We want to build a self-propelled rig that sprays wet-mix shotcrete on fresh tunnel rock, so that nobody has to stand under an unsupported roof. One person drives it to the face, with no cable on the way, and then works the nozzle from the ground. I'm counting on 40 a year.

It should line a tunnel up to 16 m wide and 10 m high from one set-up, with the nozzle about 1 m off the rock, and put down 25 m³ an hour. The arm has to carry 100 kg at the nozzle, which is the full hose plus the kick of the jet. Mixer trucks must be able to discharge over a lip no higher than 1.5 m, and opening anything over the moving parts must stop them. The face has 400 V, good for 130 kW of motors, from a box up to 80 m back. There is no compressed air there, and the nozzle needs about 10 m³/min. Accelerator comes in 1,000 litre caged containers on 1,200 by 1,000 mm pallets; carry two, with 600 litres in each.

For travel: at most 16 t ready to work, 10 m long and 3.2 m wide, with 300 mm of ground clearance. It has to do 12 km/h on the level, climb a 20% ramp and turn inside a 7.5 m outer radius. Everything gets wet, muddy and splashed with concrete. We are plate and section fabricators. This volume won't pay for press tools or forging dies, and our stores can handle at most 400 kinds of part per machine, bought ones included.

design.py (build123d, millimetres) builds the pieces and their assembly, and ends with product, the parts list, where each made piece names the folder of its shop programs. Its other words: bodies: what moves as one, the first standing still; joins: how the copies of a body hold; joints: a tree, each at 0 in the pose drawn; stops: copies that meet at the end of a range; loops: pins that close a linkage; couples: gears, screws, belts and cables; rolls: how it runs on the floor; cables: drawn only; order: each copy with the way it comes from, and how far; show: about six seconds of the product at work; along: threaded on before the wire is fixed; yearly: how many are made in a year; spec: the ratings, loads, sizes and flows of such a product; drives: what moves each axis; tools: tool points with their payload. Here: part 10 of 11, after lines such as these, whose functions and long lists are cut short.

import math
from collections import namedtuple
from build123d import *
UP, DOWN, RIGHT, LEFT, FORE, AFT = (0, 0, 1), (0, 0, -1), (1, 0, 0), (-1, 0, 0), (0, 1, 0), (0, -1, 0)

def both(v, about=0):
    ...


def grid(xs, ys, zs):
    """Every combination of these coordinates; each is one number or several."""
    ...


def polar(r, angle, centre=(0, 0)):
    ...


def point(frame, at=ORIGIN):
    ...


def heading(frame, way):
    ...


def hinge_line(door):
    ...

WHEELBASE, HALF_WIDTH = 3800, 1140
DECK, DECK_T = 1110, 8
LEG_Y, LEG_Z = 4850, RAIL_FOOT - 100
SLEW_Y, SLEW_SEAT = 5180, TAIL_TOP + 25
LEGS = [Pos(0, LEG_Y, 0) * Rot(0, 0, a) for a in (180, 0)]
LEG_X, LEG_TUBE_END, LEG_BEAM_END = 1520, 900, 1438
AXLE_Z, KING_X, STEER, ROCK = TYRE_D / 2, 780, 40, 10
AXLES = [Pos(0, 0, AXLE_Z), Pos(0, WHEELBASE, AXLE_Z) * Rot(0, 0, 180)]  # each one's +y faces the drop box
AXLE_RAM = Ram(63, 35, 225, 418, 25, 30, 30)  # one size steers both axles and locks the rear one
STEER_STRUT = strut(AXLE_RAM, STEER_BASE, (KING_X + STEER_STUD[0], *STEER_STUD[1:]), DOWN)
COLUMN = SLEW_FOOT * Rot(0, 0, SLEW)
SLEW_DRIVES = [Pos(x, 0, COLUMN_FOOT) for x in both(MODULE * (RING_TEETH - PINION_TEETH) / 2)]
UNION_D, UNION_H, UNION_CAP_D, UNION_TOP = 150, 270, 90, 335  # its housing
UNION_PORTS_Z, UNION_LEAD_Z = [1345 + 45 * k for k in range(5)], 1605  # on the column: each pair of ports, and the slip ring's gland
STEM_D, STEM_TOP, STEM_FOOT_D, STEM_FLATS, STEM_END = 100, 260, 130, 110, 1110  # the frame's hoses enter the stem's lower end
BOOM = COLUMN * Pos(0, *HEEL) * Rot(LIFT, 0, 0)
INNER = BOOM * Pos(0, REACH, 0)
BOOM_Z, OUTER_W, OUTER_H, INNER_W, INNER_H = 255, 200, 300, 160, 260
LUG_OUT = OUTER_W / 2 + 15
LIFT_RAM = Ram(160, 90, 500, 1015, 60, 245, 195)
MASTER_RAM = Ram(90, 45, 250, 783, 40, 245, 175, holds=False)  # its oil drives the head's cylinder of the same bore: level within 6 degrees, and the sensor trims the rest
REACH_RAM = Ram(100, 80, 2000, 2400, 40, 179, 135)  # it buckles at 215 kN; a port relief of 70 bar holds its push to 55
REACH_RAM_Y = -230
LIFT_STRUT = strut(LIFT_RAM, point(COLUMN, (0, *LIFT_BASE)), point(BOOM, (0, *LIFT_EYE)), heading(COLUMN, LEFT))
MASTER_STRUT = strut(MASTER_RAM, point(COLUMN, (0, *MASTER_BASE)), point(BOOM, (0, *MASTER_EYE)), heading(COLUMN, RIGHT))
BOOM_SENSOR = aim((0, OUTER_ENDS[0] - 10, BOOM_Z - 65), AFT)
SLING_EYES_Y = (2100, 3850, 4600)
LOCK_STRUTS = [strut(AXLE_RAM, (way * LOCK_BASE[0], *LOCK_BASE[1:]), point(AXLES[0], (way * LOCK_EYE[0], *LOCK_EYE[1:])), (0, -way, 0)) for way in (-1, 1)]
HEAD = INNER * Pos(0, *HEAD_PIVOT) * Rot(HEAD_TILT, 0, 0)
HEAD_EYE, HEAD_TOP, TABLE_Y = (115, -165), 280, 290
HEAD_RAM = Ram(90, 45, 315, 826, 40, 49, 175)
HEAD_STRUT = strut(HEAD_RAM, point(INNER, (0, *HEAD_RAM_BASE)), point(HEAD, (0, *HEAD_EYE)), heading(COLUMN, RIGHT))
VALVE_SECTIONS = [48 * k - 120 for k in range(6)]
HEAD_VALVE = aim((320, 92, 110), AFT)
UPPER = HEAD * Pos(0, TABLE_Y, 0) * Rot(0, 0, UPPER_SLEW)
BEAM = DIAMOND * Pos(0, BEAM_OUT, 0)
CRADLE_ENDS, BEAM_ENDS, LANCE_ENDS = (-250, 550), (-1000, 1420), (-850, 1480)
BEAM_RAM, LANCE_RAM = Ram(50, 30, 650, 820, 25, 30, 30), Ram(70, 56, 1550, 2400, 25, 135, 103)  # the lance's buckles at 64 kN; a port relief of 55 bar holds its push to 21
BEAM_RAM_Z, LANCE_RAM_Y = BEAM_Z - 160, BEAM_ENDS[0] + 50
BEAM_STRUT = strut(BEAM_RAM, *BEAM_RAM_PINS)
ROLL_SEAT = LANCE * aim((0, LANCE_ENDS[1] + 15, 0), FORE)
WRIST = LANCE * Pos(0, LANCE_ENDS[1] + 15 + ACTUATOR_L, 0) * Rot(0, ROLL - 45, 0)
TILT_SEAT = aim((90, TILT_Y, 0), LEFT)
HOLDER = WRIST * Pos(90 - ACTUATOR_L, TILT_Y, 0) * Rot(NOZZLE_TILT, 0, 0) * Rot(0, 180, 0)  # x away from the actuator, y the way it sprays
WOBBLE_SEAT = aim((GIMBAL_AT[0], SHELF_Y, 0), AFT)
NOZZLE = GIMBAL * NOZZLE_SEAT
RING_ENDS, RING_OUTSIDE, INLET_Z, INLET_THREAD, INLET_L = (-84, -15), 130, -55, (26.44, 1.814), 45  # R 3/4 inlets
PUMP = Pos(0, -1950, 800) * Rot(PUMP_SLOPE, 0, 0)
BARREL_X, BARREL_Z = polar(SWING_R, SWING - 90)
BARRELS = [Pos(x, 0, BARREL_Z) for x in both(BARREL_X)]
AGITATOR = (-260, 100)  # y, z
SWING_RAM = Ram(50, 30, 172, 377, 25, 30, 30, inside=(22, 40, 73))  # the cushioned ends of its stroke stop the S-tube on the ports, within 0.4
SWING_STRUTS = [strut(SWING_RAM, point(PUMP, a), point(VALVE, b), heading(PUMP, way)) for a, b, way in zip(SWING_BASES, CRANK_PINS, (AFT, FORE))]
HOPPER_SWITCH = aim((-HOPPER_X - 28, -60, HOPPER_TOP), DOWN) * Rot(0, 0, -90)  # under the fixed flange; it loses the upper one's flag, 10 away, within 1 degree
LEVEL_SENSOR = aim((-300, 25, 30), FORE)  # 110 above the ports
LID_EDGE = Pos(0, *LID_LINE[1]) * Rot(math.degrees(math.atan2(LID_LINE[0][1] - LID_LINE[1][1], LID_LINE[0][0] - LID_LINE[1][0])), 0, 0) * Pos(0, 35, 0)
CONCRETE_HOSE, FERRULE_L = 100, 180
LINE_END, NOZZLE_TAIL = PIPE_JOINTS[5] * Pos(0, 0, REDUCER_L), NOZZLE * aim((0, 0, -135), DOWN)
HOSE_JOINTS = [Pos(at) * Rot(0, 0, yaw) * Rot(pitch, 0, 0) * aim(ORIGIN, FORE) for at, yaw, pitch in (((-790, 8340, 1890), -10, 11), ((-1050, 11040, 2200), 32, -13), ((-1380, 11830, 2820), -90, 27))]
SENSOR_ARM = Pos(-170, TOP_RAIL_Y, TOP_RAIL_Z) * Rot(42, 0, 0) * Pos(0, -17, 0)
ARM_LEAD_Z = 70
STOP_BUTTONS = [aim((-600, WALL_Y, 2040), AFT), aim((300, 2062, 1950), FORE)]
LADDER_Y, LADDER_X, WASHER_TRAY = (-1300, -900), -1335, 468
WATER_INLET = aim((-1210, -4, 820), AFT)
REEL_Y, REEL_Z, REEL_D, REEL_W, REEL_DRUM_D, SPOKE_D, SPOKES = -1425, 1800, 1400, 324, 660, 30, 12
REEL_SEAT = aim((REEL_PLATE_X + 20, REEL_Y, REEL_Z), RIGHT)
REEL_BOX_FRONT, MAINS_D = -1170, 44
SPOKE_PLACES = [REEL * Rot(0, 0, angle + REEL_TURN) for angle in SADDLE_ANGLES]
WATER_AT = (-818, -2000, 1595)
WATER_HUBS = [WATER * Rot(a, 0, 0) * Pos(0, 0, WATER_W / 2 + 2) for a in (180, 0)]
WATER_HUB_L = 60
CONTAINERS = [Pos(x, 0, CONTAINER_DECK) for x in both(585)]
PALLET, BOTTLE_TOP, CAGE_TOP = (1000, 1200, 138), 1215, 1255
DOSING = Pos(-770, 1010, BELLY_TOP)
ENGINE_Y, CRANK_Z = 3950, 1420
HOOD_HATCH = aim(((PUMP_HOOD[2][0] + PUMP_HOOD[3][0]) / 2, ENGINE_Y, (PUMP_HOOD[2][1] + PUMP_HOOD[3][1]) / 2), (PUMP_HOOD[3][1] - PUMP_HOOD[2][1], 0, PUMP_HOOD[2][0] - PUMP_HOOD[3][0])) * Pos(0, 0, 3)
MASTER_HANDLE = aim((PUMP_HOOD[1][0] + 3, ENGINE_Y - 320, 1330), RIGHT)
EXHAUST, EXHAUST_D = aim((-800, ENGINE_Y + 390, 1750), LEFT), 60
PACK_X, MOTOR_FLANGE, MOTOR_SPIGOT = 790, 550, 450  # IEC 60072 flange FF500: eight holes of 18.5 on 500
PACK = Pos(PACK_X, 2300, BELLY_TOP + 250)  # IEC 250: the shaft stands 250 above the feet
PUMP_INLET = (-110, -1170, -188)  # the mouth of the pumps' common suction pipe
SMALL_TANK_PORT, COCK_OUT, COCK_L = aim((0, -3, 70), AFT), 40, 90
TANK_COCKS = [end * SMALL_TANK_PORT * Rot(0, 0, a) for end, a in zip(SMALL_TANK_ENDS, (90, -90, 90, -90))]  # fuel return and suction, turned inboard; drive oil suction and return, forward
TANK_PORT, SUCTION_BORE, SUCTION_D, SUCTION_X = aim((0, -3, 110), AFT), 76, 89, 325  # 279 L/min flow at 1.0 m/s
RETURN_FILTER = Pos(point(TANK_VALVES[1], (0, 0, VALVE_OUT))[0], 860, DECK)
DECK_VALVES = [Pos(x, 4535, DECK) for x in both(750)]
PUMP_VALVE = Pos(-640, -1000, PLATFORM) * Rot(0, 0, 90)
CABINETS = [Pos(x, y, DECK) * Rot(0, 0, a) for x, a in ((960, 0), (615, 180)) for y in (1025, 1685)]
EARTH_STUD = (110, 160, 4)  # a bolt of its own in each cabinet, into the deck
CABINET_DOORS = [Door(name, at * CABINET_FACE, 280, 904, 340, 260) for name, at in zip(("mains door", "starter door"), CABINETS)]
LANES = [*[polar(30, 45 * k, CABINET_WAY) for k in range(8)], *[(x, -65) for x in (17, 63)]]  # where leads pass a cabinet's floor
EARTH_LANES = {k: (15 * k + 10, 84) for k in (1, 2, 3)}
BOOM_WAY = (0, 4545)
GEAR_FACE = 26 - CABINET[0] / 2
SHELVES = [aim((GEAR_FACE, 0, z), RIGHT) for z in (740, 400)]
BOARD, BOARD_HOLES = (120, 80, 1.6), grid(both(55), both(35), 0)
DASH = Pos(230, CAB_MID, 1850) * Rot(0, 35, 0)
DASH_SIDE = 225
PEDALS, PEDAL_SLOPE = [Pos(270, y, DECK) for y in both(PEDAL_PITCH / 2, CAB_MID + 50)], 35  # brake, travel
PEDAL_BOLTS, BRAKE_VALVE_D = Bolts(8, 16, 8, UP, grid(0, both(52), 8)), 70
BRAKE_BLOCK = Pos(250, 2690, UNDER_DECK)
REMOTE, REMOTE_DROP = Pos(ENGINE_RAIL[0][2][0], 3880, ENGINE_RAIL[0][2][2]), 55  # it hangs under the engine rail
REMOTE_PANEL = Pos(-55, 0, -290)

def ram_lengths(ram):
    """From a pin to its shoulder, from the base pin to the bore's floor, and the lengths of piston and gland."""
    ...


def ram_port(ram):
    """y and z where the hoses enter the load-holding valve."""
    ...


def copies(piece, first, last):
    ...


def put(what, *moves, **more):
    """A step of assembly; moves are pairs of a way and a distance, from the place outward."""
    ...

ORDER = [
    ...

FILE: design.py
    put(["Bolt M10x25-55"], heading(SENSOR_ARM, FORE), 50),
    put(["Work lamp-1", "Work lamp lens-1"], UP, 140),
    put(["Bolt M10x25-46"], AFT, 43, UP, 20),
    put(["Work lamp-2", "Work lamp lens-2"], UP, 140),
    put(["Bolt M10x25-47"], AFT, 7850),
    put(["Work lamp-3", "Work lamp lens-3"], AFT, 100),
    put(["Bolt M10x25-48"], FORE, 11560),
    put(["Work lamp-4", "Work lamp lens-4"], AFT, 100),
    put(["Bolt M10x25-49"], FORE, 43, UP, 20),
    put(["Work lamp-5", "Work lamp lens-5"], RIGHT, 150),
    put(["Bolt M10x25-50"], heading(SENSOR_ARM, FORE), 50),
    put(["Work lamp-7", "Work lamp lens-7"], FORE, 30),
    put(["Bolt M10x25-52"], AFT, 50),
    put(["Round lamp-1"], AFT, 100),
    put(["Bolt M10x25-53"], FORE, 40),
    put(["Round lamp-2"], AFT, 100),
    put(["Bolt M10x25-54"], FORE, 40),
    put(["Stop button body-1"], AFT, 70),
    put(["Stop button nut-1"], FORE, 66, LEFT, 90),
    put(["Water inlet-1"], LEFT, 250),
    put(["Bolt M10x25-57"], FORE, 43, LEFT, 20),
    put(["Reel drive-1", "Reel drive output-1"], RIGHT, 160),
    put([*copies("Bolt M16x40", 38, 45)], RIGHT, 60),
    put(["Slip ring-1", "Slip ring rotor-1"], LEFT, 295, UP, 20),
    put(["Bolt M8x16-32", "Bolt M8x16-35"], LEFT, 250),
    put([*copies("Bolt M8x16", 33, 34)], LEFT, 271, UP, 20),
    put(["Hatch-2"], UP, 520),
    put([*copies("Bolt M10x25", 62, 65)], LEFT, 1410),
    {"group": "cable reel weldment", "steps": [
        put(["Reel rim-1"]),
        *[put([f"Reel spoke-{k + 1}"], heading(at, LEFT), 20, RIGHT, 50) for k, at in enumerate(SPOKE_PLACES)],
        put(["Reel hub-1"], LEFT, 50),
        put(["Reel drum-1"], RIGHT, 50),
        {"group": "outer wheel of the reel", "steps": [
            put(["Reel rim-2"]),
            *[put([f"Reel spoke-{SPOKES + k + 1}"], heading(at, LEFT), 20, RIGHT, 50) for k, at in enumerate(SPOKE_PLACES)],
            put(["Reel hub-2"], RIGHT, 50),
        ]},
        put(["@outer wheel of the reel"], RIGHT, 50),
    ]},
    put(["@cable reel weldment"], RIGHT, 380),
    put(["Bolt M12x30-67"], RIGHT, 187, FORE, 1690, UP, 20),
    put(["Bolt M12x30-68"], RIGHT, 187, UP, 180, RIGHT, 220),
    put(["Bolt M12x30-69"], RIGHT, 187, FORE, 280, RIGHT, 220),
    put(["Bolt M12x30-70"], RIGHT, 187, UP, 240, RIGHT, 220),
    put(["Bolt M12x30-71"], RIGHT, 187, AFT, 200, RIGHT, 220),
    put(["Bolt M12x30-72"], RIGHT, 187, UP, 310, RIGHT, 220),
    put(["Mains cable-1"], in_place="wound"),
    {"group": "water reel", "steps": [
        {"group": "water reel weldment", "steps": [
            put(["Water reel star-1"]),
            put(["Water reel drum-1"], UP, 630),
            put(["Water reel star-2"], UP, 630),
            put(["Water reel rim-1"], LEFT, 30),
            put(["Water reel rim-2"], RIGHT, 30),
        ]},
        put(["@water reel weldment"]),
        put(["Water hub-1", "Water hub rotor-1"], LEFT, 30),
        put([*copies("Bolt M6x18", 30, 35)], LEFT, 90),
        put(["Water hub-2", "Water hub rotor-2"], RIGHT, 30),
        put([*copies("Bolt M6x18", 36, 41)], RIGHT, 90),
    ]},
    put(["@water reel"], UP, 160),
    put([*copies("Bolt M8x16", 36, 39)], LEFT, 40),
    put([*copies("Bolt M8x16", 40, 43)], RIGHT, 30, UP, 20),
    put(["Water hose-1"], in_place="wound"),
    put(["Container bottle-1", "Container cage-1"], UP, 20),
    put(["Container bottle-2", "Container cage-2"], UP, 20),
    put([*copies("Hold-down bar", 1, 2)], RIGHT, 2300),
    put([*copies("Bolt M10x25", 66, 69)], UP, 50),
    put(["Heating jacket-1"], UP, 1140),
    put(["Mixer-1"], UP, 910),
    put(["Engine-1"], UP, 20),
    put([*copies("Bolt M16x40", 46, 47), "Bolt M16x40-49"], DOWN, 60, RIGHT, 60, DOWN, 760),
    put(["Bolt M16x40-48"], DOWN, 200, RIGHT, 400, UP, 240),
    put(["Travel pump-1"], UP, 680),
    put([*copies("Bolt M16x40", 50, 53)], RIGHT, 1140),
    put(["Grommet-7"], UP, 30),
    {"group": "hood", "steps": [
        {"group": "hood weldment", "steps": [
            put(["Hood wall-1"]),
            put(["Hood wall-2"], UP, 910),
            put(["Hood door-2"], AFT, 60),
            put(["Hood grille-1"], UP, 910),
            put(["Hood bulkhead-1"], UP, 910),
            put(["Pump hood-1"], UP, 910),
            put([*copies("Pump hood end", 1, 2)], UP, 910),
            put([*copies("Apron tab", 15, 18)], heading(HOOD_HATCH, DOWN), 40, DOWN, 600),
            put([*copies("Apron tab", 13, 14)], AFT, 40, DOWN, 700),
            put([*copies("Hinge post", 5, 6)], FORE, 50),
        ]},
        put(["@hood weldment"]),
        put(["Air filter-2"], UP, 20),
        put([*copies("Bolt M8x16", 56, 59)], DOWN, 670),
    ]},
    put(["@hood"], UP, 840),
    put([*copies("Bolt M8x16", 44, 51)], UP, 920),
    put(["Isolator handle-1"], RIGHT, 120),
    put([*copies("Bolt M6x12", 38, 39)], RIGHT, 100),
    put(["Hatch-3"], heading(HOOD_HATCH, UP), 30, RIGHT, 500),
    put([*copies("Bolt M10x25", 74, 77)], heading(HOOD_HATCH, UP), 40),
    {"group": "hood door weldment", "steps": [
        put(["Hood door-1"]),
        put([*copies("Hinge socket", 5, 6)], FORE, 20),
    ]},
    put(["@hood door weldment"], UP, 26, RIGHT, 20),
    *[put([f"Latch stud-{k}", f"Latch lever-{k}"], FORE, 45, UP, 600) for k in (5, 6)],
    put(["Remote control-1"], LEFT, 60, UP, 500),
    put(["Air filter-1"], UP, 20),
    put([*copies("Bolt M8x16", 52, 55)], DOWN, 30, LEFT, 20),
    put(["Grommet-2"], UP, 30),
    put(["Compressor-1"], UP, 20),
    put(["Bolt M16x40-54", "Bolt M16x40-56"], DOWN, 300, LEFT, 20),
    put(["Bolt M16x40-55", "Bolt M16x40-57"], DOWN, 60),
    put(["Oil cooler-1"], UP, 20),
    put([*copies("Bolt M10x25", 78, 81)], DOWN, 700),
    {"group": "control cabinet", "steps": [
        {"group": "control cabinet weldment", "steps": [
            put(["Cabinet floor-3"]),
            put(["Cabinet shell-3"], UP, 20),
            put(["Cabinet gear plate-3"], UP, 980),
            put(["Cabinet front-3"], UP, 980),
            put(["Seal seat-3"], UP, 980),
            put(["Cabinet roof-3"], UP, 20),
        ]},
        put(["@control cabinet weldment"]),
        put(["Door seal-3"], LEFT, 20),
        put(["Controller-1"], LEFT, 320),
        put([*copies("Bolt M6x12", 48, 49)], LEFT, 330),
        put([*copies("Board pillar", 1, 4)], LEFT, 330),
        put(["Stop board-1"], LEFT, 310),
        put([*copies("Board pillar", 5, 8)], LEFT, 320),
    ]},
    put(["@control cabinet"], UP, 20),
    put([*copies("Bolt M8x16", 90, 94)], UP, 90, LEFT, 270),
    put(["Cable gland-3"], UP, 100, LEFT, 200),
    put(["Cabinet cover-1"], LEFT, 20, UP, 20),
    put([*copies("Bolt M10x25", 86, 89)], LEFT, 30),
    {"group": "oil tank", "steps": [
        {"group": "oil tank weldment", "steps": [
            put(["Oil tank floor-1"]),
            put(["Oil tank end-1", "Oil tank end-2"], UP, 20),
            put(["Small tank end-1"], UP, 620),
            put(["Oil tank shell-1"], UP, 620),
            put(["Tank valve-1"], RIGHT, 60),
            put(["Tank valve-2"], LEFT, 60),
            put(["Filler neck-1"], UP, 20),
        ]},
        put(["@oil tank weldment"]),
    ]},
    put(["Grommet-4"], UP, 30),
    put(["@oil tank"], UP, 20),
    put([*copies("Bolt M8x16", 64, 67)], UP, 40),
    {"group": "drive oil tank", "steps": [
        {"group": "drive oil tank weldment", "steps": [
            put(["Small tank floor-2"]),
            put(["Small tank shell-2"], UP, 20),
            put([*copies("Small tank end", 4, 5)], UP, 400),
            put(["Tank cock-3"], RIGHT, 60),
            put(["Tank cock-4"], LEFT, 60),
            put(["Filler neck-3"], UP, 20),
        ]},
        put(["@drive oil tank weldment"]),
    ]},
    put(["@drive oil tank"], UP, 20),
    put([*copies("Bolt M8x16", 72, 75)], UP, 40),
    put(["Grommet-1", "Grommet-3", "Grommet-5"], UP, 30),
    put(["Return filter-1"], UP, 700),
    put([*copies("Bolt M8x16", 60, 63)], UP, 550),
    {"group": "mains cabinet", "steps": [
        {"group": "mains cabinet weldment", "steps": [
            put(["Cabinet floor-1"]),
            put(["Cabinet shell-1"], UP, 20),
            put(["Cabinet gear plate-1"], UP, 980),
            put(["Cabinet front-1"], UP, 980),
            put(["Seal seat-1"], UP, 980),
            put([*copies("Hinge post", 1, 2)], RIGHT, 20),
            put(["Cabinet roof-1"], UP, 20),
        ]},
        put(["@mains cabinet weldment"]),
        put(["Door seal-1"], RIGHT, 20),
        put(["Main breaker-1"], RIGHT, 320),
        put([*copies("Bolt M6x12", 44, 45)], RIGHT, 330),
        put(["Motor starter-1"], RIGHT, 320),
        put([*copies("Bolt M6x12", 52, 53)], RIGHT, 330),
    ]},
    put(["@mains cabinet"], UP, 20),
    put([*copies("Bolt M8x16", 80, 84)], UP, 90, RIGHT, 270),
    put(["Cable gland-1"], UP, 100, RIGHT, 200),
    {"group": "starter cabinet", "steps": [
        {"group": "starter cabinet weldment", "steps": [
            put(["Cabinet floor-2"]),
            put(["Cabinet shell-2"], UP, 20),
            put(["Cabinet gear plate-2"], UP, 980),
            put(["Cabinet front-2"], UP, 980),
            put(["Seal seat-2"], UP, 980),
            put([*copies("Hinge post", 3, 4)], RIGHT, 20),
            put(["Cabinet roof-2"], UP, 20),
        ]},
        put(["@starter cabinet weldment"]),
        put(["Door seal-2"], RIGHT, 20),
        put(["Motor starter-2"], RIGHT, 320),
        put([*copies("Bolt M6x12", 54, 55)], RIGHT, 330),
        put(["Power supply-1"], RIGHT, 320),
        put([*copies("Bolt M6x12", 46, 47)], RIGHT, 330),
    ]},
    put(["@starter cabinet"], RIGHT, 370),
    put([*copies("Bolt M8x16", 85, 89)], UP, 90, RIGHT, 270),
    put(["Cable gland-2"], UP, 100, RIGHT, 200),
    {"group": "mains door weldment", "steps": [
        put(["Cabinet door-1"]),
        put([*copies("Hinge socket", 1, 2)], RIGHT, 20),
    ]},
    put(["@mains door weldment"], UP, 26, RIGHT, 60, turn={"at": point(hinge_line(CABINET_DOORS[0])), "axis": UP, "angle": 20}),
    *[put([f"Latch stud-{k}", f"Latch lever-{k}"], RIGHT, 40) for k in (1, 2)],
    put([*copies("Bolt M10x25", 82, 83)], RIGHT, 40),
    put(["Isolator handle-2"], RIGHT, 40),
    put([*copies("Bolt M6x12", 40, 41)], RIGHT, 50),
    {"group": "starter door weldment", "steps": [
        put(["Cabinet door-2"]),
        put([*copies("Hinge socket", 3, 4)], RIGHT, 20),
    ]},

    put(["@starter door weldment"], UP, 26, RIGHT, 60, turn={"at": point(hinge_line(CABINET_DOORS[1])), "axis": UP, "angle": 20}),
    *[put([f"Latch stud-{k}", f"Latch lever-{k}"], RIGHT, 40) for k in (3, 4)],
    put([*copies("Bolt M10x25", 84, 85)], RIGHT, 40),
    put(["Isolator handle-3"], RIGHT, 40),
    put([*copies("Bolt M6x12", 42, 43)], RIGHT, 50),
    put(["Beacon-1"], FORE, 200),
    put(["Bolt M10x25-56"], DOWN, 43, RIGHT, 20),
]


# ---- Hoses and cables
WORLD, ENDS, SIDES = Location(), ("rear", "front"), ("left", "right")
EARTH = "#9ab81e plastic"
HOSE, LEAD = 16, 8  # a 3/8 inch oil hose, and a 24 V lead in its conduit
PUMP_HOSE = 32  # a 3/4 inch oil hose, for the concrete pump's pistons


def laid(body, frame, d, *corners):
    """Stations along straights that meet in bends of 3.6 diameters."""
    corners = [Vector(point(frame, at)) for at in corners]
    ways = [(b - a).normalized() for a, b in zip(corners, corners[1:])]
    stations = [(body, corners[0], ways[0])]
    for at, come, go in zip(corners[1:], ways, ways[1:]):
        back = 3.6 * d * math.tan(math.radians(come.get_angle(go)) / 2)
        if back > 0.01:
            stations += [(body, at - come * max(back, d), come), (body, at + go * max(back, d), go)]
    return [*stations, (body, corners[-1], ways[-1])]


def hung(body, frame, *points):
    """Stations of a free loop; each runs from the station before it to the one after."""
    return [(body, Vector(point(frame, at)), None) for at in points]


def aimed(runs):
    stations = [station for run in runs for station in run]
    points = [at for _, at, _ in stations]
    ways = [(b - a).normalized() for a, b in zip(points, points[1:])]
    return [(body, at, (a + b).normalized() if way is None else way) for (body, at, way), a, b in zip(stations, ways[:1] + ways, ways + ways[-1:])]


def cable(d, *runs, finish="black rubber"):
    return {"d": d, "finish": finish, "through": [[body, tuple(at), tuple(way)] for body, at, way in aimed(runs)]}


def fixed(d, *corners, **more):
    return cable(d, laid("frame", WORLD, d, *corners), **more)


def twin(apart, *runs, d=HOSE):
    """The two hoses of a cylinder or motor, side by side; apart: the way from one to the other where they start."""
    stations, sides = aimed(runs), [Vector(apart) * (d / 2 + 2)]
    for (_, _, come), (_, _, go) in zip(stations, stations[1:]):
        sides.append(sides[-1] - (come + go) * (sides[-1].dot(go) / max(1 + come.dot(go), 0.001)))
    return [cable(d, [(body, at + aside * hand, way) for (body, at, way), aside in zip(stations, sides)]) for hand in (-1, 1)]


def swaged(k, way):
    """Into (-1) or out of (1) a coupling of the concrete hose."""
    return laid(("main boom", "inner boom", "beam")[k], HOSE_JOINTS[k], 0, *[(0, 0, z) for z in both(15, way * (FERRULE_L + 15))])


def port(bank, section, rise=75):
    """Up from the two ports of a valve section."""
    return [point(bank, (VALVE_SECTIONS[section], 0, z)) for z in (90, 90 + rise)]


def from_cock(k, run):
    """Straight out of a tank cock's hose union."""
    return [point(TANK_COCKS[k], (0, -COCK_L - y, COCK_OUT)) for y in (0, run)]


def into(body, ram, barrel):
    """Along a barrel, into its load-holding valve."""
    y, z = ram_port(ram)
    return laid(body, barrel, HOSE, (0, y + 40, z + 20), (0, y, z + 6))


def onto(body, ram, barrel):
    """Square onto a barrel's load-holding valve."""
    y, z = ram_port(ram)
    return laid(body, barrel, HOSE, (0, y - 0.35 * ram.bore, z + 27), (0, y - 0.35 * ram.bore, z + 7))


def from_cabinet(k, lane, z, *start):
    """From the gear in a cabinet, down through its floor to the height z."""
    x, y = LANES[lane]
    return [point(CABINETS[k], at) for at in (*start, (x, y, start[-1][2]), (x, y, z - DECK))]


def from_controller(k, lane, z):
    return from_cabinet(k, lane, z, (GEAR_FACE + 55, LANES[lane][1], 690 + 14 * lane))


def from_earth(k, lane):
    x, y, _ = EARTH_STUD
    return [point(CABINETS[k], at) for at in ((x, y, 9), (x, y, 60 + 10 * lane), (*EARTH_LANES[lane], 60 + 10 * lane), (*EARTH_LANES[lane], -80 - 12 * lane))]


def from_board(terminal, lane, z):
    at = point(SHELVES[1], (13 * terminal - 39, -BOARD[1] / 2, 15))
    return from_cabinet(2, lane, z, at, (*at[:2], 250 + 10 * terminal))


def into_stem(k, d=HOSE):
    """From under the front deck, up into the rotary union's stem; k: the place in the bundle."""
    x, y = polar(40, 72 * k) if d == HOSE else (0, 0)
    return laid("frame", WORLD, d, (x, 4700, 1000 - y), (x, SLEW_Y + y, 1000 - y), (x, SLEW_Y + y, STEM_END)), (x, y)


def boom_hoses(k):
    """A twin line from the boom's valve bank to the rotary union."""
    up_the_axis, (x, y) = into_stem(k)
    top = 1275 + 18 * k
    down = laid("frame", WORLD, HOSE, *port(DECK_VALVES[1], k, top - DECK - 90), (BOOM_WAY[0] + 32 - 16 * k, 4535, top), (BOOM_WAY[0] + 32 - 16 * k, 4535, 1000 - y), (x, 4620, 1000 - y), (x, 4690, 1000 - y))
    return down, up_the_axis


def from_union(pair, x, z, *onward):
    """Aft from a pair of the rotary union's ports, rising to the height z."""
    face = -math.sqrt(UNION_D**2 / 4 - x**2)
    return laid("column", COLUMN, HOSE, (x, face, UNION_PORTS_Z[pair]), (x, face - 25, UNION_PORTS_Z[pair]), (x, -210, z), *onward)


def along_boom(z, x=OUTER_W / 2 + 31, d=HOSE):
    """Round the heel, through the guides, and in a hanging loop to the inner boom."""
    return (hung("column", COLUMN, (190, -900 + z, 1900)), laid("main boom", BOOM, d, (x + 70, -150, z), (x, 350, z), (x, 4150, z), (175, 4400, z - 330)),
            hung("main boom", BOOM, (60, 4750, z - 1000)), laid("inner boom", INNER, d, (150, 4500, z - 330), (170, 4700, z - 60), (190, 4850, z - 20)))


def up_the_wall(x):
    return (x, -1700, 1047), (x, -1700, 2040)


def from_head(section):
    return [point(HEAD_VALVE, (VALVE_SECTIONS[section], 0, z)) for z in (90, 165)]


def to_nozzle(section, aside):
    """From the head's valves to the lance's end, in a loop that pays out both strokes of the upper boom; aside: the place in the bundle."""
    x = HEAD_VALVE.position.X + VALVE_SECTIONS[section]
    loop = UPPER * Pos(aside, 0, 0)
    return (laid("head", HEAD, HOSE, *from_head(section), (x, -73, -150)), hung("head", loop, (140, -720, -950)), hung("cradle", loop, (-480, 50, -1680)),
            hung("beam", loop, (-450, 800, -1260)), hung("lance", loop, (130, 1500, -20)))


REMOTE_COIL = [(1146 + k, *polar(260 - 3 * k, -45 * k, (3880, 1690))) for k in range(19)]
UP_BOOM = heading(HEAD_VALVE, FORE)
SLINGS = [  # body, the eye on the boom, the hose below it
    ("main boom", (0, SLING_EYES_Y[0], 43), (-290, 7050, 1980)), ("main boom", (0, SLING_EYES_Y[1], 43), (-310, 7350, 1970)),
    ("main boom", (0, SLING_EYES_Y[2], 43), (-600, 8800, 1940)), ("inner boom", (-70, 3900, 125), (-530, 10400, 2140)),
    ("inner boom", (-70, 4700, 125), (-740, 10640, 2250)),
]
# Supply rails
#   400 V 250 A: trailing cable, slip ring, main breaker; soft starter 1 for the 55 kW power pack (98 A, 35 mm2), soft starter 2 for the 75 kW compressor (133 A, 50 mm2)
#   230 V 13 A: 3 kVA transformer; heating jacket (8.7 A) and mixer (2.6 A), 1.5 mm2 each
#   24 V on mains: 80 A supply, fed from 400 V; lamps and fan 44 A, all 24 coils 29 A, controls 4 A. On the road: 55 A alternator and two 12 V batteries in series
#   master switch and 250 A fuse on the plus post; 35 mm2 to the starter and to both controllers; fused 2.5 mm2 leads from there
#   earth: the trailing cable's core, through the slip ring to a bolt in each cabinet and so to the frame; the motors' cables carry their own
# Drivers and inputs
#   each working motor and cylinder has a valve section (1.2 A coils, on the 24 V and CAN lead) and two hoses, a swing cylinder one; its brake or load-holding valve opens with their pressure
#   travel and steering hang on the diesel's pumps; the rear axle's lock cylinders shut as soon as the power pack gives pressure
#   the brake pedal meters two accumulators to the two axles; the parking brake's springs go on when its valve loses current
#   right front bank: slew, lift, reach, head tilt with levelling, feed of the head's bank; left front bank: legs, jacks, dosing pump
#   the right front bank's ten hoses and the boom's 24 V and CAN lead (20 A) end on each side of the rotary union and its slip ring (30 A), so that the slew twists none
#   head's bank: upper slew, beam, lance, nozzle roll, nozzle tilt, wobble; rear bank: washer, reel, agitator, S-tube, both pistons
#   spraying controller: remote control, valve banks, head module, slew encoder and both inclination sensors (on the boom's CAN lead), level sensor, camera; it keeps the boom clear of the canopy
#   carrier controller: display, column switch, travel pedal, travel pump, parking brake valve, cooler fan, lamps, beacon
#   stop board: the stop buttons of rear wall, cab and remote control, in series, cut the valves' supply and both starters' contactors
#   the two guard switches, of the grate and of the upper hopper, in series, cut pistons, S-tube and agitator
CABLES = [
    # concrete, air, accelerator and water
    cable(CONCRETE_HOSE, laid("frame", LINE_END, 0, (0, 0, FERRULE_L), (0, 0, FERRULE_L + 30)), hung("frame", WORLD, (-1520, 4870, 1525), (-1340, 5650, 1190)),
          hung("column", WORLD, (-470, 6290, 650)), hung("main boom", WORLD, (-400, 7380, 830)), swaged(0, -1)),
    cable(CONCRETE_HOSE, swaged(0, 1), hung("inner boom", WORLD, (-200, 9330, 1670), (-220, 9950, 1840), (-630, 10520, 2160)), swaged(1, -1)),
    cable(CONCRETE_HOSE, swaged(1, 1), hung("head", WORLD, (-2000, 11990, 1700)),  # 4 m: its loop pays out the upper slew and the beam
          hung("cradle", WORLD, (-2080, 12650, 1650), (-1980, 12890, 1930), (-1860, 12780, 2260)), hung("beam", WORLD, (-1820, 12020, 2490), (-1730, 11880, 2610)), swaged(2, -1)),
    cable(CONCRETE_HOSE, swaged(2, 1), hung("beam", WORLD, (-690, 12070, 2950), (-540, 12710, 2400), (-790, 13330, 1610)),  # 6 m: its loop pays out both strokes and the nozzle's roll and tilt
          hung("lance", WORLD, (-990, 13850, 1730), (-1120, 13990, 2220), (-970, 13210, 3150), (-930, 13330, 3620)),
          laid("nozzle", NOZZLE_TAIL, 0, (0, 0, FERRULE_L + 30), (0, 0, FERRULE_L))),
    *[cable(d, laid("frame", WORLD, d, *start, (x, 4380, 820), (x, 4560, 715), (x - 330, 4680, 715), (x - 400, 4720, 900), (x - 400, 5100, 1200)),
            hung("column", WORLD, (x - 290, 5570, 1150), (x + 120, 5980, 410), (x + 150, 6510, 520)),
            hung("main boom", WORLD, (x, 7200, 2010), (x + 90, 7930, 560), (x + 260, 8450, 650), (x - 30, 9170, 1930)), hung("inner boom", WORLD, (x - 290, 10690, 2200)),
            hung("head", WORLD, (x - 740, 11720, 1720)), hung("cradle", WORLD, (x - 870, 12840, 2060)), hung("beam", WORLD, (x - 730, 13020, 2600)),
            laid("nozzle", NOZZLE, d, (0, hand * 250, -330), (0, hand * 250, INLET_Z), (0, hand * (RING_OUTSIDE / 2 + INLET_L), INLET_Z)))
      for d, x, hand, start in ((35, -330, 1, [(-720, 1500, 1300), (-720, 1250, 1300), (-720, 1250, 735), (-330, 1250, 735), (-330, 1700, 820)]),
                                (22, -290, -1, [point(DOSING, (0, -90, 130)), (-770, 780, 618), (-290, 780, 618), (-290, 1200, 820)]))],
    *[cable(30, hung(body, BOOM if body == "main boom" else INNER, eye), hung(body, WORLD, foot), finish="#6a28c8 fabric") for body, eye, foot in SLINGS],
    cable(30, hung("head", HEAD, (-110, 560, -75)), hung("head", WORLD, (-690, 12070, 2990)), finish="#6a28c8 fabric"),
    fixed(32, point(CONTAINERS[0], (0, 598, PALLET[2] + 70)), (-620, 1150, 1450), (-620, 1150, 900), (-770, 1450, 900), point(DOSING, (0, 440, 240))),
    fixed(25, point(Pos(0, LADDER_Y[0], 0) * WATER_INLET, (105, 0, 55)), (-880, -1359, 820), (-880, -1160, 820), (-880, -1160, WASHER_TRAY + 180)),
    fixed(30, (-930, -1245, 600), (-930, -1600, 600), (-1090, -1600, 1150), (-1160, -1800, 1420), (-1160, *WATER_AT[1:]), point(WATER_HUBS[0], (0, 0, WATER_HUB_L))),
    cable(14, laid("lid", LID_EDGE, 0, (-400, 0, 80), (-290, 0, 80)), hung("lid", LID_EDGE, (-70, 40, 150)), laid("lid", LID_EDGE, 0, (270, 0, 80), (400, 0, 80))),  # the lid's rope handle
    # oil: tank, pumps, valve banks, cooler
    fixed(SUCTION_D, (SUCTION_X, 1130, DECK + 20), (SUCTION_X, *point(PACK, PUMP_INLET)[1:]), point(PACK, PUMP_INLET)),
    fixed(25, (PACK_X - 85, 1835, 720), (330, 1835, 720), (330, 2150, 830), (330, 4200, 830), (20, 4545, 830), (20, 4545, 1155), (585, 4575, 1155)),
    fixed(25, (585, 4495, 1180), (-585, 4495, 1180)),
    fixed(25, (-585, 4545, 1155), (-20, 4545, 1155), (-20, 4545, 830), (-250, 4200, 830), (-250, 2700, 830), (-250, 2700, 1400), (-190, 2870, 1400)),
    fixed(25, (-110, 2870, 1250), (-110, 2620, 1250), (-380, 2300, 1250), (-380, 1700, 1250), (-380, 1420, 1500), point(RETURN_FILTER, (0, 250, 390)), point(RETURN_FILTER, (0, 65, 390))),
    *[fixed(d, (face, y, 720), (x + 290, y, 720), (x + 290, 1420, 670), (x - 30, 1260, 670), (x - 30, 1050, 670), (x, 850, 700), (x, 560, 1100), (x, -420 - x, 1100), (-330, -420 - x, 1215), (-640, -420 - x, 1215), (-640, -835, 1215))
      for d, face, y, x in ((PUMP_HOSE, PACK_X - 95, 1960, 280), (HOSE, PACK_X - 65, 1620, 305), (HOSE, PACK_X - 45, 1525, 325))],
    fixed(PUMP_HOSE, (-640, -1165, 1215), (-640, -1300, 1215), (-330, -1300, 1215), (-330, -1050, 1100), (-330, 560, 1100), (-330, 865, 700), (-580, 1110, 700), (-580, 1110, 1440), point(RETURN_FILTER, (*polar(65, 115), 330))),
    # travel, steering and fuel
    *[fixed(25, (x, 3875, CRANK_Z), (x, 3690, CRANK_Z), (x, 3690, 820), (x, 2750, 820), (x - 250, 2500, 780), (x - 250, 2320, 780)) for x in both(14, 250)],
    fixed(32, *from_cock(2, 60), (760, 3460, 1180), (760, 3650, 1180), (760, ENGINE_Y, CRANK_Z), (470, ENGINE_Y, CRANK_Z)),
    fixed(25, *from_cock(3, 420), (110, 3780, 1180), (110, ENGINE_Y, 1180), (110, ENGINE_Y, CRANK_Z - 100)),
    fixed(12, *from_cock(1, 70), (-610, 3080, 558), (-370, 3080, 558), (-370, 3080, 1010), (220, 3662, 1010), (220, 3662, 1250), (-300, 3662, 1250), (-300, 3799, 1250)),
    fixed(12, *from_cock(0, 295), (-388, 3110, 595), (-388, 3110, 990), (232, 3671, 990), (232, 3671, 1285), (-260, 3671, 1285), (-260, 3791.2, 1285)),
    *twin(RIGHT, laid("frame", WORLD, HOSE, (400, 3890, CRANK_Z), (400, 3760, CRANK_Z), (255, 3650, 1300), (255, 3650, 1047), (95, 2850, 1047), (95, 2450, 1047), (150, 2270, 1047), (150, 2270, 1500), point(DASH, (0, 0, -260)), point(DASH, (0, 0, -130)))),
    *twin(RIGHT, laid("frame", WORLD, HOSE, point(DASH, (0, -42, -100)), (170, 2245, 1768), (150, 2245, 1000), (-250, 2000, 860), (-250, 600, 860)), laid("frame", WORLD, HOSE, (-215, 420, 760), (-215, 240, 760)),
          hung("rear axle", WORLD, (0, 130, 740)), laid("rear axle", WORLD, HOSE, (310, 92, 620), (310, 92, 320), (310, -330, 320), (310, -330, 380)), onto("rear steering barrel", AXLE_RAM, AXLES[0] * STEER_STRUT[0])),
    *twin(RIGHT, laid("frame", WORLD, HOSE, point(DASH, (0, -42, -70)), (188, 2225, 1793), (150, 2225, 950), (150, 2700, 850), (150, 3700, 850), (-310, 4150, 730), (-310, 4150, 550)),
          onto("front steering barrel", AXLE_RAM, AXLES[1] * STEER_STRUT[0])),
    # brakes: from the pump to the block, on to the pedal's valve, and to the axles
    *[fixed(12, (x + 160, 3890, CRANK_Z), (x + 160, 3760, CRANK_Z), (x, y, 1300), (x, y, z), (x + 65, 3300, z), (x + 65, 2810, z), (x + 65, 2810, 1050), point(BRAKE_BLOCK, (x - 185, 55, -52)))
      for x, y, z in ((285, 3692, 850), (272, 3712, 865))],
    *[fixed(12, point(BRAKE_BLOCK, (20 + x, -55, -45)), point(PEDALS[0], (x, math.sqrt(BRAKE_VALVE_D ** 2 / 4 - x * x), -53))) for x in (-14, 0, 14)],
    fixed(12, point(PEDALS[0], (22, 0, -130)), (292, 2400, 860), (292, 3450, 860), (292, 3600, 540), (292, WHEELBASE - 75, 540)),
    cable(12, laid("frame", WORLD, 12, point(PEDALS[0], (-20, 0, -130)), (250, 2400, 930), (-215, 2200, 930), (-215, 2000, 860), (-215, 600, 860), (-180, 420, 760), (-180, 240, 760)),
          hung("rear axle", WORLD, (-230, 130, 770)), laid("rear axle", WORLD, 12, (-200, 30, 660), (-200, 30, AXLE_Z + 75))),
    fixed(12, point(BRAKE_BLOCK, (-105, 45, -60)), (145, 2735, 880), (190, 2830, 860), (190, 3450, 860), (220, 3600, 540), (220, WHEELBASE - 75, 540)),  # it lifts the parking brake
    # flexible exhaust pipe, clamped on the silencer's outlet
    fixed(EXHAUST_D, *[point(EXHAUST, (0, 0, z)) for z in (40, 335)], finish="stainless steel"),
    # legs and dosing pump
    *[hose for k, way in enumerate((-1, 1)) for hose in (
        *twin(FORE, laid("frame", WORLD, HOSE, *port(DECK_VALVES[0], 3 + k), (-726 + 48 * k, 4692, 1275), (-726 + 48 * k, 4692, 730 - 40 * k), (-300 + 50 * k, 4692, 730 - 40 * k),
                         (-300 + 50 * k, 4692, 860), (way * 10, LEG_Y + way * 40, 860), (way * 10, LEG_Y + way * 40, LEG_Z + 48), (way * 80, LEG_Y + way * 10, LEG_Z + 46))),
        *twin(FORE, laid("frame", WORLD, HOSE, *port(DECK_VALVES[0], k, 200), (way * 1000, 4535, 1400)), hung(f"{SIDES[k]} leg", WORLD, (way * 1300, 4650, 1520)),
              laid(f"{SIDES[k]} leg", LEGS[k], HOSE, (LEG_X - 90, 0, 1400), (LEG_X - 45, 0, 1400))))],
    *twin(FORE, laid("frame", WORLD, HOSE, *port(DECK_VALVES[0], 5), (-30, 4535, 1275), (-30, 4535, 790), (-220, 4200, 790), (-220, 2200, 790), (-220, 1960, 618), (-620, 1790, 618), (-712, 1790, 618))),
    # concrete pump, reel and washer
    *[hose for k in (0, 1) for hose in twin(RIGHT, laid("frame", WORLD, PUMP_HOSE, *port(PUMP_VALVE, 4 + k, 140), (both(BARREL_X)[k], *port(PUMP_VALVE, 4 + k, 140)[1][1:]), (both(BARREL_X)[k], -800, 1020),
                                                        point(PUMP * BARRELS[k], (0, 1540, 215)), point(PUMP * BARRELS[k], (0, 1540, 55))), d=PUMP_HOSE)],
    *[cable(HOSE, laid("frame", WORLD, HOSE, (-640 - x / 20, -976, 1260), (-640 - x / 20, -976, 1350 + x / 20), (x, -976, 1350 + x / 20), (x, -976, 1100), (x, -1600, 1100)),
            into(f"{hand} swing barrel", SWING_RAM, places[0])) for x, hand, places in zip(both(200), SIDES, SWING_STRUTS)],
    *twin(RIGHT, laid("frame", WORLD, HOSE, *port(PUMP_VALVE, 2), (600, -1024, 1335), (600, -1024, 900), point(PUMP, (600, -50, AGITATOR[1])), point(PUMP, (600, AGITATOR[0] + 56, AGITATOR[1])))),
    *twin(RIGHT, laid("frame", WORLD, HOSE, *port(PUMP_VALVE, 1), (640, -1072, 1335), (640, REEL_Y, 1450), (640, REEL_Y, REEL_Z - 120))),
    *twin(RIGHT, laid("frame", WORLD, HOSE, *port(PUMP_VALVE, 0), (-370, -1120, 1335), (-370, -1160, 573), (-610, -1160, 573))),
    *[cable(HOSE, laid("frame", WORLD, HOSE, (325, y, 1108), (325, y, 1200), (way * 595, y, 1200), (way * 595, y, 1050), (way * 595, y - 65, 1050)),
            laid(f"{hand} lock barrel", places[0], HOSE, (-way * 45, 70, 44), (-way * 20, 70, 44)))
      for way, y, hand, places in zip((-1, 1), (260, 300), SIDES, LOCK_STRUTS)],  # pilot lines of the axle's lock
    # boom
    *[hose for k in range(len(UNION_PORTS_Z)) for hose in twin(FORE, *boom_hoses(k))],
    *twin(UP, from_union(1, 32, 1430, (32, -350, 1430), (264, -350, 1530), (264, -48, 1530))),
    *twin(RIGHT, laid("column", COLUMN, HOSE, (264, 48, 1560), (264, 260, 1560), (-264, 260, 1560), (-264, 48, 1560))),
    *twin(UP, laid("column", COLUMN, HOSE, *grid(0, (UNION_D / 2, 150), UNION_PORTS_Z[0]), (0, 150, 1470)),  # its bow over the column's front pays out the lift
          hung("column", COLUMN, (-40, 190, 1580), (-70, 310, 1605), (10, 380, 1605), (70, 300, 1615)), onto("lift barrel", LIFT_RAM, LIFT_STRUT[0])),
    *twin(UP, from_union(2, -32, 1480, (-32, -450, 1480)), hung("column", COLUMN, (-20, -800, 1950)), laid("main boom", BOOM, HOSE, (0, -380, 340), (0, REACH_RAM_Y + ram_lengths(REACH_RAM)[1], 329))),
    *twin(UP, from_union(3, -32, 1530, (-32, -400, 1530)), *along_boom(300),
          laid("inner boom", INNER, HOSE, (200, 5000, 250), (200, 5160, 250), (0, 5160, 330), (0, 4700, 345)), into("head barrel", HEAD_RAM, HEAD_STRUT[0])),
    *twin(RIGHT, laid("column", COLUMN, HOSE, (-32, -230, 1538), (-32, -245, 1815)), laid("levelling barrel", MASTER_STRUT[0], HOSE, (0, 30, 71), (0, ram_lengths(MASTER_RAM)[1], 68))),
    *twin(UP, from_union(4, 12, 1580, (12, -400, 1580)), *along_boom(345), laid("head", HEAD, HOSE, (400, -150, -60), (400, 47, -60), (400, 47, 55))),
    *twin(UP_BOOM, laid("head", HEAD, HOSE, *from_head(4), (392, -45, HEAD_TOP + 42), (250, -45, HEAD_TOP + 42))),
    *twin(UP_BOOM, laid("head", HEAD, HOSE, *from_head(0), (200, -200, 110)), hung("head", UPPER, (300, -720, -80), (380, -900, 30)), hung("cradle", UPPER, (370, -710, 310), (330, -300, 420)), laid("cradle", UPPER, HOSE, (380, 300, 350), (300, 455, 290), (70, 455, 290)), onto("cradle", BEAM_RAM, UPPER * BEAM_STRUT[0])),
    *twin(UP_BOOM, laid("head", HEAD, HOSE, *from_head(1), (248, -200, 110)), hung("head", UPPER, (430, -690, -250), (400, -1000, -500)), hung("cradle", UPPER, (300, -1310, 100)), laid("beam", BEAM, HOSE, (0, BEAM_ENDS[0] - 60, 44), (0, LANCE_RAM_Y + ram_lengths(LANCE_RAM)[1], 49))),
    *twin(UP_BOOM, *to_nozzle(2, -45), laid("lance", ROLL_SEAT, HOSE, (0, 170, 0), (0, 170, 110), (0, 95, 110))),
    *twin(UP_BOOM, *to_nozzle(3, 0), laid("wrist", WRIST * TILT_SEAT, HOSE, (-100, 200, 110), (0, 200, 110), (0, 95, 110))),
    *twin(UP_BOOM, *to_nozzle(5, 45), hung("lance", UPPER, (-230, 1380, 400)), laid("nozzle holder", HOLDER * WOBBLE_SEAT, HOSE, (0, 0, 130), (0, 0, 115))),
    # 400 V and 230 V
    cable(MAINS_D, laid("cable reel", REEL_SEAT, MAINS_D, (0, 0, -85), (0, 0, 230), (*polar(REEL_DRUM_D / 2, -3), 230)), finish="#e0b010 plastic"),
    fixed(MAINS_D, (470, REEL_Y, REEL_Z - 92), (470, REEL_Y, 1400), (200, -900, 1100), (200, 600, 1100), (200, 1025, 620), (1000, 1025, 620), (1000, 1025, 1240), (960, 1290, 1450), (900, 1310, 1850), (900, 1117, 1850)),
    fixed(30, (880, 1025, 1722), (880, 1025, 1625)),
    fixed(30, (900, 932, 1850), (900, 790, 1850), (900, 790, 1350), (1000, 965, 1215), (1000, 965, 960), (1000, 1625, 960), (1000, 1625, 1425)),
    fixed(HOSE, (880, 1685, 1625), (880, 1685, 1695)),
    fixed(28, (1000, 1085, 1425), (1000, 1085, 920), (1000, 2000, 920), (870, 2200, 1035), (870, 2330, 1035), (870, 2400, 990), (870, 2450, 990)),
    fixed(30, (1000, 1745, 1425), (1000, 1745, 640), (900, 1380, 640), (-560, 1380, 640), (-750, 1440, 950), (-750, 1440, 1160), (-900, 1340, 1450), (-900, 1500, 1500)),
    *[fixed(12, *from_cabinet(1, 3 + 2 * k, 1082, (GEAR_FACE + 200, 30 * k, 690), (120, 30 * k, 690), (120, 30 * k, 200)), (380, 1500, 1082), (360, 1420, 1047), (-20 * k, 450, 1047), *end)
      for k, end in enumerate(([(0, 450, 2570), (-300, 0, 2570), (-330, 0, 2920), (-450, 0, 2920)], [(-20, 450, 2560), (-250, -560, 2560), (-400, -660, 2500), (-300, -660, 2150), (-300, -612, 2150)]))],
    fixed(LEAD, (900, 1117, 1800), (900, 1185, 1800), (1070, 1185, 1700), point(CABINETS[0], (*EARTH_STUD[:2], 9)), finish=EARTH),
    *[fixed(LEAD, *from_earth(0, k), *from_earth(k, k)[::-1], finish=EARTH) for k in (1, 2, 3)],
    # 24 V
    fixed(12, (-880, 2230, 741), (-880, 2230, 800), (-660, 2230, 800), (-660, 2230, 741)),
    *[fixed(12, (x, post, z), (x, post, 830), (-560, y, 830), (-560, y, 740), (lane, y, 740), (lane, y + 200, 1047), (lane, 3300, 1047), (lane + 590, 3705, 1047), (lane + 590, 3705, 1215), *end)
      for x, post, z, y, lane, end in ((-880, 1908, 741, 2060, -350, [(-620, 3745, 1290), (-620, 3750, 1485)]), (-660, 1970, 741, 2030, -330, [(-600, 3745, 1290), (-600, 3750, 1485)]),
                                       (-880, 1940, 763, 2090, -362, [(500, 3570, 1330), point(MASTER_HANDLE, (-60, 0, -200)), *[point(MASTER_HANDLE, (0, 0, z)) for z in (-70, -1)]]))],
    *[fixed(12, *from_controller(k, 0, 1082), (380, y, 1082), (340, y, 1047), (-340, 1900, 1047), (-340, 1900, 745), (-600, 1845, 745), (x, 1845, 745), (x, post, 735)) for k, y, x, post in ((2, 1200, -880, 1895), (3, 1750, -660, 1961))],
    fixed(12, *from_cabinet(1, 0, 1082, (GEAR_FACE + 200, -60, 780), (135, -60, 780), (135, -60, 150)), (700, 1500, 1082), (700, 1420, 1047), *from_controller(2, 1, 1047)[::-1]),
    *[fixed(LEAD, *start, (370, start[-1][1], 1082), (lane, start[-1][1], 1047), *way) for lane, start, way in (
        (120, from_controller(2, 2, 1082), [(120, -1000, 1047), (-350, -1220, 1047), (-350, -1220, 1200), (-830, -1220, 1200), (-830, -1120, 1215), (-770, -1120, 1215)]),
        (105, from_controller(2, 3, 1082), [*up_the_wall(105), (105, -1700, 2160), point(SENSOR_ARM, (0, 110, -60)), point(SENSOR_ARM, (0, 110, ARM_LEAD_Z)),
                                            point(SENSOR_ARM, (0, -40, ARM_LEAD_Z)), point(SENSOR_ARM, (95, -40, 120)), point(SENSOR_ARM, (95, -40, 350)), point(SENSOR_ARM, (42, -40, 350))]),
        (90, from_controller(3, 2, 1082), [*up_the_wall(90), (90, -1700, 2300), (114, -1800, 2300), (114, -1800, 2412)]),
        (75, from_board(1, 4, 1082), [*up_the_wall(75), (-600, -1720, 2040), point(STOP_BUTTONS[0], (0, 0, -47))]),
        (45, from_board(2, 5, 1082), [(130, 2235, 1047), (130, 2235, 1200), (380, 2090, 1200), (380, 2090, 2170), (300, 1970, 2170), (300, 1970, 1950), point(STOP_BUTTONS[1], (0, 0, -47))]),
        (30, from_controller(3, 3, 1082), [(175, 2270, 1047), (175, 2270, 1180), (40, 2330, 1180), (40, 2690, 1180), (230, 2760, 1250), point(DASH, (0, 340, 20)), point(DASH, (0, 290, 20))]),
        (15, from_controller(3, 4, 1082), [(180, 2240, 1047), (180, 2240, 1160), (1035, 2120, 1160), (1035, 2120, 2700), (1035, 2000, 2720), (1035, 2000, 2900), (955, 2095, 2930), (955, 2095, 3000)]),
        (0, from_controller(3, 5, 1082), [(0, 2400, 1047), (-280, 2700, 1047), (-280, 2700, 1200), (-400, 2800, 1750), (-400, 3100, 1750), (-350, 3100, 1750)]),
        (-15, from_controller(3, 6, 1082), [(-15, 4700, 1047), (300, 5000, 1047), (300, 5150, 740), (625, 5290, 740), (625, 5290, 940)]),
        (-45, from_controller(2, 8, 1082), [(-45, -1450, 1047), point(PUMP * LEVEL_SENSOR, (0, 0, 260)), point(PUMP * LEVEL_SENSOR, (0, 0, 40))]),
        (-60, from_controller(2, 9, 1082), [(-60, 4525, 1047), (-60, 4525, 1150), (-60, 4465, 1150), (1065, 4420, 1150), (1065, 4420, 1560), *REMOTE_COIL, *[point(REMOTE * REMOTE_PANEL, (0, 0, z)) for z in (-230, -170)]]),
        (135, from_controller(3, 1, 1082), [(135, 2100, 1047), (120, 2265, 1047), (120, 2265, 1150), point(PEDALS[1], (-150, 0, 30)), point(PEDALS[1], (-18, 0, 30))]),
        (190, from_controller(3, 7, 1082), [(200, 2540, 1047), point(BRAKE_BLOCK, (-50, -55, -40))]),
        (-75, from_controller(3, 8, 1082), [(-75, 3500, 1047), (288, 3672, 1047), (288, 3672, 1460), (288, ENGINE_Y - 75, 1460)]),
        (-30, from_controller(2, 6, 1082), [(-30, 4515, 1047), (-30, 4515, 1145), (560, 4630, 1145), (609, 4630, 1145)]))],
    cable(LEAD, laid("frame", WORLD, LEAD, *from_board(3, 7, 1082), (370, 1046, 1082), (60, 1046, 1047), (60, -1850, 1047)), hung("frame", WORLD, (300, -1900, 1250)),
          laid("upper hopper", PUMP, LEAD, (300, 50, 520), (300, -12, 520), (355, -12, 520))),
    fixed(LEAD, (60, -1700, 1047), *[point(PUMP, at) for at in ((-100, 215, 200), (-300, 190, 200))], *[point(PUMP * HOPPER_SWITCH, (x, -60, 9)) for x in (160, 25)]),
    fixed(LEAD, *[point(DASH, at) for at in ((-85, DASH_SIDE, 20), (-125, DASH_SIDE, 20), (-125, 0, 90), (-45, 0, 90))]),
    *[cable(LEAD, laid("column", COLUMN, LEAD, (0, -380, UNION_LEAD_Z), point(at, (0, -380, 317)), point(at, (0, -28, 317)))) for at in SLEW_DRIVES],
    cable(LEAD, laid("main boom", BOOM, LEAD, (131, -150, 392), (160, -400, 392), point(BOOM_SENSOR, (160, 0, 90)), point(BOOM_SENSOR, (0, 0, 90)), point(BOOM_SENSOR, (0, 0, 32)))),
    *[fixed(LEAD, *[point(CABINETS[2] * SHELVES[1], at) for at in ((x, -40, 15), (x, -80, 15), (x, -80, 90), (x, 150, 90), (x, 190, 30), (x, 235, 30))]) for x in (-39, -13, 13, 26, 39)],
    fixed(LEAD, (609, 4610, 1170), (-609, 4610, 1170)),
    fixed(LEAD, (600, 5290, 940), (600, 5290, 870), (-625, 5290, 870), (-625, 5290, 940)),
    fixed(LEAD, (895, 2095, 3045), (385, 2095, 3045)),
    fixed(LEAD, (1000, 2100, 3090), (1000, 2100, 3175), (1000, 2015, 3175), (932, 2015, 3175)),
    *[fixed(LEAD, (a, -1800, 2412), (a, -1800, 2320), (b, -1800, 2320), (b, -1800, z)) for a, b, z in ((135, 246, 2394), (95, -440, 2412), (-470, -586, 2394))],
    fixed(LEAD, (-415, -1800, 2412), (-415, -1800, 2330), (-320, -1800, 2330), point(SENSOR_ARM, (-110, -40, 220)), point(SENSOR_ARM, (-60, -40, 220))),
    cable(12, laid("frame", WORLD, 12, (609, 4650, 1170), (0, 4575, 1170), (0, 4575, 1000), (0, 4690, 1000)), into_stem(0, 12)[0]),
    cable(12, laid("column", COLUMN, 12, *grid(0, (-UNION_CAP_D / 2, -400), UNION_LEAD_Z)),
          *along_boom(392, d=12), hung("head", HEAD, (150, -150, -300)), laid("head", HEAD, 12, (0, 300, -300), (-180, 300, -300), (-180, 300, -190))),

    cable(LEAD, laid("head", HEAD, LEAD, (-180, 525, 100), (-180, 640, 100), (0, 640, 170), (0, 602, 170))),
    cable(LEAD, laid("head", HEAD, LEAD, (-180, 400, -190), (-180, 400, -240), (560, 400, -240), (560, 47, 200), (461, 47, 200))),
    cable(LEAD, laid("head", HEAD, LEAD, (-LUG_OUT, TABLE_Y, 100), (0, TABLE_Y, 100), (0, TABLE_Y, 300)), laid("cradle", UPPER, LEAD, (-55, 0, 375), (-55, 0, 410), (-70, 420, 410), (-200, 420, 500), (-340, 410, 780), (-340, 410, 850))),
    cable(LEAD, laid("cradle", UPPER, LEAD, (-285, 410, 900), (285, 410, 900))),
    cable(LEAD, laid("cradle", UPPER, LEAD, (-285, 410, 930), (-100, 410, 930), (0, 520, 960), (0, 520, 1040), (0, 470, 1040))),
    cable(LEAD, laid("main boom", BOOM, LEAD, (330, 2330, 580), (131, 2330, 580), (131, 2360, 404), (131, 4150, 404), (175, 4400, 74)), *along_boom(404, d=LEAD)[2:],
          hung("head", HEAD, (150, -150, -285)), laid("head", HEAD, LEAD, (0, 260, -285), (-180, 260, -285), (-180, 260, -190))),
    *[cable(LEAD, laid("main boom", BOOM, LEAD, (a, 2330, 600), (b, 2330, 600))) for a, b in ((-180, -140), (-30, 330), (440, 480))],
]


def hinge(name, on, moves, frame, way, span=None, **more):
    return {"name": name, "type": "hinge", "on": on, "moves": moves, "at": point(frame), "axis": heading(frame, way), **({"range": span} if span else {}), **more}


def slide(name, on, moves, frame, way, span, **more):
    return {**hinge(name, on, moves, frame, way, span, **more), "type": "slide"}


def ram_joints(name, on, ram, places):
    """A cylinder that swings on its base pin."""
    out = (places[1].position - places[0].position).length
    return [hinge(f"{name} barrel", on, f"{name} barrel", places[0], RIGHT), slide(f"{name} rod", f"{name} barrel", f"{name} rod", places[0], FORE, (-out, ram.stroke - out))]


def ram_loop(name, on, ram, places):
    return {"between": [f"{name} rod", on], "at": point(places[1], (0, ram.closed, 0)), "axis": heading(places[1], RIGHT)}


def drive(joint, fixed, moving, rated, peak, speed, brake=True):
    return {"joint": joint, "by": [fixed, moving], "rated": rated, "peak": peak, "speed": speed, "brake": brake}


CORNERS = ("rear left", "rear right", "front right", "front left")
AXLE_BODIES = ("rear axle", "frame")
